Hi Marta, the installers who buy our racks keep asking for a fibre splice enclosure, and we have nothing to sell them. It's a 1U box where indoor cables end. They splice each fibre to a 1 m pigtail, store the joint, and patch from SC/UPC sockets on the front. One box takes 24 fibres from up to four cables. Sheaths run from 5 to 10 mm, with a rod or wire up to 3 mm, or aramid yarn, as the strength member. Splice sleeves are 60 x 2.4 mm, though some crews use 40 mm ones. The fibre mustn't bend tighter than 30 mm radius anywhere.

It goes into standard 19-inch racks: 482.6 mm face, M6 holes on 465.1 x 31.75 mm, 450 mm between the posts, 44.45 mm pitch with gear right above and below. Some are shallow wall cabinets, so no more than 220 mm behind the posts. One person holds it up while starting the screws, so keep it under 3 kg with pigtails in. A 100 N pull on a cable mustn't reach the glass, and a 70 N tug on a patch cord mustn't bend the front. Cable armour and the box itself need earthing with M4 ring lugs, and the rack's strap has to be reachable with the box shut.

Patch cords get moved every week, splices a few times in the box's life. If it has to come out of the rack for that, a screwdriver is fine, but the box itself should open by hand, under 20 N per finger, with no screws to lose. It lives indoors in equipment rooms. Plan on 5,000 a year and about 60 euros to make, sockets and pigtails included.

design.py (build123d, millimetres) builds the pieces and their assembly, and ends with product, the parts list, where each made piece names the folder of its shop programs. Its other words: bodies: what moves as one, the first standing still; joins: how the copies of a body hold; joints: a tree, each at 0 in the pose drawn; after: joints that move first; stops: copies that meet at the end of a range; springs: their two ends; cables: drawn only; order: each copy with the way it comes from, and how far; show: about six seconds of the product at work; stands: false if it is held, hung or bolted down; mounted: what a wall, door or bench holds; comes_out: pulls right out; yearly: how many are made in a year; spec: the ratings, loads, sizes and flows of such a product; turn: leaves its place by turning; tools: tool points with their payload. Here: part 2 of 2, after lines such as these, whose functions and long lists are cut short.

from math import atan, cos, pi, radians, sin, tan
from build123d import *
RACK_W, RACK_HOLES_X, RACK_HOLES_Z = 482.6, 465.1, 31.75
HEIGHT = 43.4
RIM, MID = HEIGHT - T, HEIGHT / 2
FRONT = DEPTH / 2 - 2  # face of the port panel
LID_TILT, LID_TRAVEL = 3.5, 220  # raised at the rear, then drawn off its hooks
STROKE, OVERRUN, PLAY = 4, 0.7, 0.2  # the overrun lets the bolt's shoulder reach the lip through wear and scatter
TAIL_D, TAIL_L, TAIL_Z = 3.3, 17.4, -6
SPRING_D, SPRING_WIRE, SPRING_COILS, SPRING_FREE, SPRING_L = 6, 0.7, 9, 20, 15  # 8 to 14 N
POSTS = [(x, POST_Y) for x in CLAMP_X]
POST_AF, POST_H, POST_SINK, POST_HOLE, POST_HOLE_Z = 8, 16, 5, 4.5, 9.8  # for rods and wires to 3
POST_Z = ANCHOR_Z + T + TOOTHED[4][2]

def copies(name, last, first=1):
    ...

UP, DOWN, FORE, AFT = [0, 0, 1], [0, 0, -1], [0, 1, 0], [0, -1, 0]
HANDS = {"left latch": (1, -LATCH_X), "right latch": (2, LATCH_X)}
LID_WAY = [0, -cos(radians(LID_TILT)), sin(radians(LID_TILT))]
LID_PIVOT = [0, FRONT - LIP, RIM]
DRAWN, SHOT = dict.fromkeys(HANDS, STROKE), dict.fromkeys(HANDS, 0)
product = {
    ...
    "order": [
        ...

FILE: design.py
        {"group": "lid", "steps": [
            {"put": ["Lid-1"]},
            {"put": copies("Latch bracket", 2), "from": DOWN, "travel": 20},  # then the lid is coated
            *[step for i in (1, 2) for step in (
                {"group": f"bolt {i}", "steps": [{"put": [f"Latch bolt-{i}"]}, {"put": [f"Latch spring-{i}"], "from": FORE, "travel": 20}]},
                {"put": [f"@bolt {i}"], "path": [[0, SPRING_L - TAIL_L - 0.1, 0], [0, 0, -20]]})],
            {"put": copies("Latch slider", 2), "from": UP, "travel": 20}]},
        # the bolts move too: the lip pushes them back by their bevels, and the springs shoot them under it
        {"put": ["@lid"], "turn": {"at": LID_PIVOT, "axis": [-1, 0, 0], "angle": LID_TILT}, "path": [[8 * a for a in LID_WAY], [0, 0, 30]]},
    ],

    "show": [
        {"move": DRAWN, "seconds": 0.6},
        {"move": {"lid.turn": LID_TILT}, "seconds": 0.5},
        {"move": {"lid.slide": LID_TRAVEL}, "seconds": 1.8},
        {"move": SHOT, "seconds": 0.4},
        {"move": DRAWN, "seconds": 0.4},
        {"move": {"lid.slide": 0}, "seconds": 1.5},
        {"move": {"lid.turn": 0}, "seconds": 0.4},
        {"move": SHOT, "seconds": 0.4},
    ],
    "stands": False,  # in use it is bolted into the rack
    "mounted": copies("Ear", 2),
    "spec": {
        "size": [RACK_W, None, HEIGHT],  # the steel is 200 deep, and the capped ports stand 19 further forward
        "grams": 2340,
        "watts": 0,
        "mates": [["Ear-1", "rack 19 1U"]],
        "swap": {"pull": FORE, "grip": "Ear-1", "tools": True},  # after the rack's four M6 screws
        "work": [{"drive": hand, "by": "finger", "out": hand, "travel": STROKE} for hand in HANDS],
        "loads": [{"on": "Post-2", "newtons": 100, "way": AFT, "at": [*POSTS[1], POST_Z + POST_HOLE_Z]},  # pull on a cable
                  {"on": "Port panel-1", "newtons": 70, "way": FORE, "at": [0, FRONT, MID]}],  # tug on a patch cord
    },
}
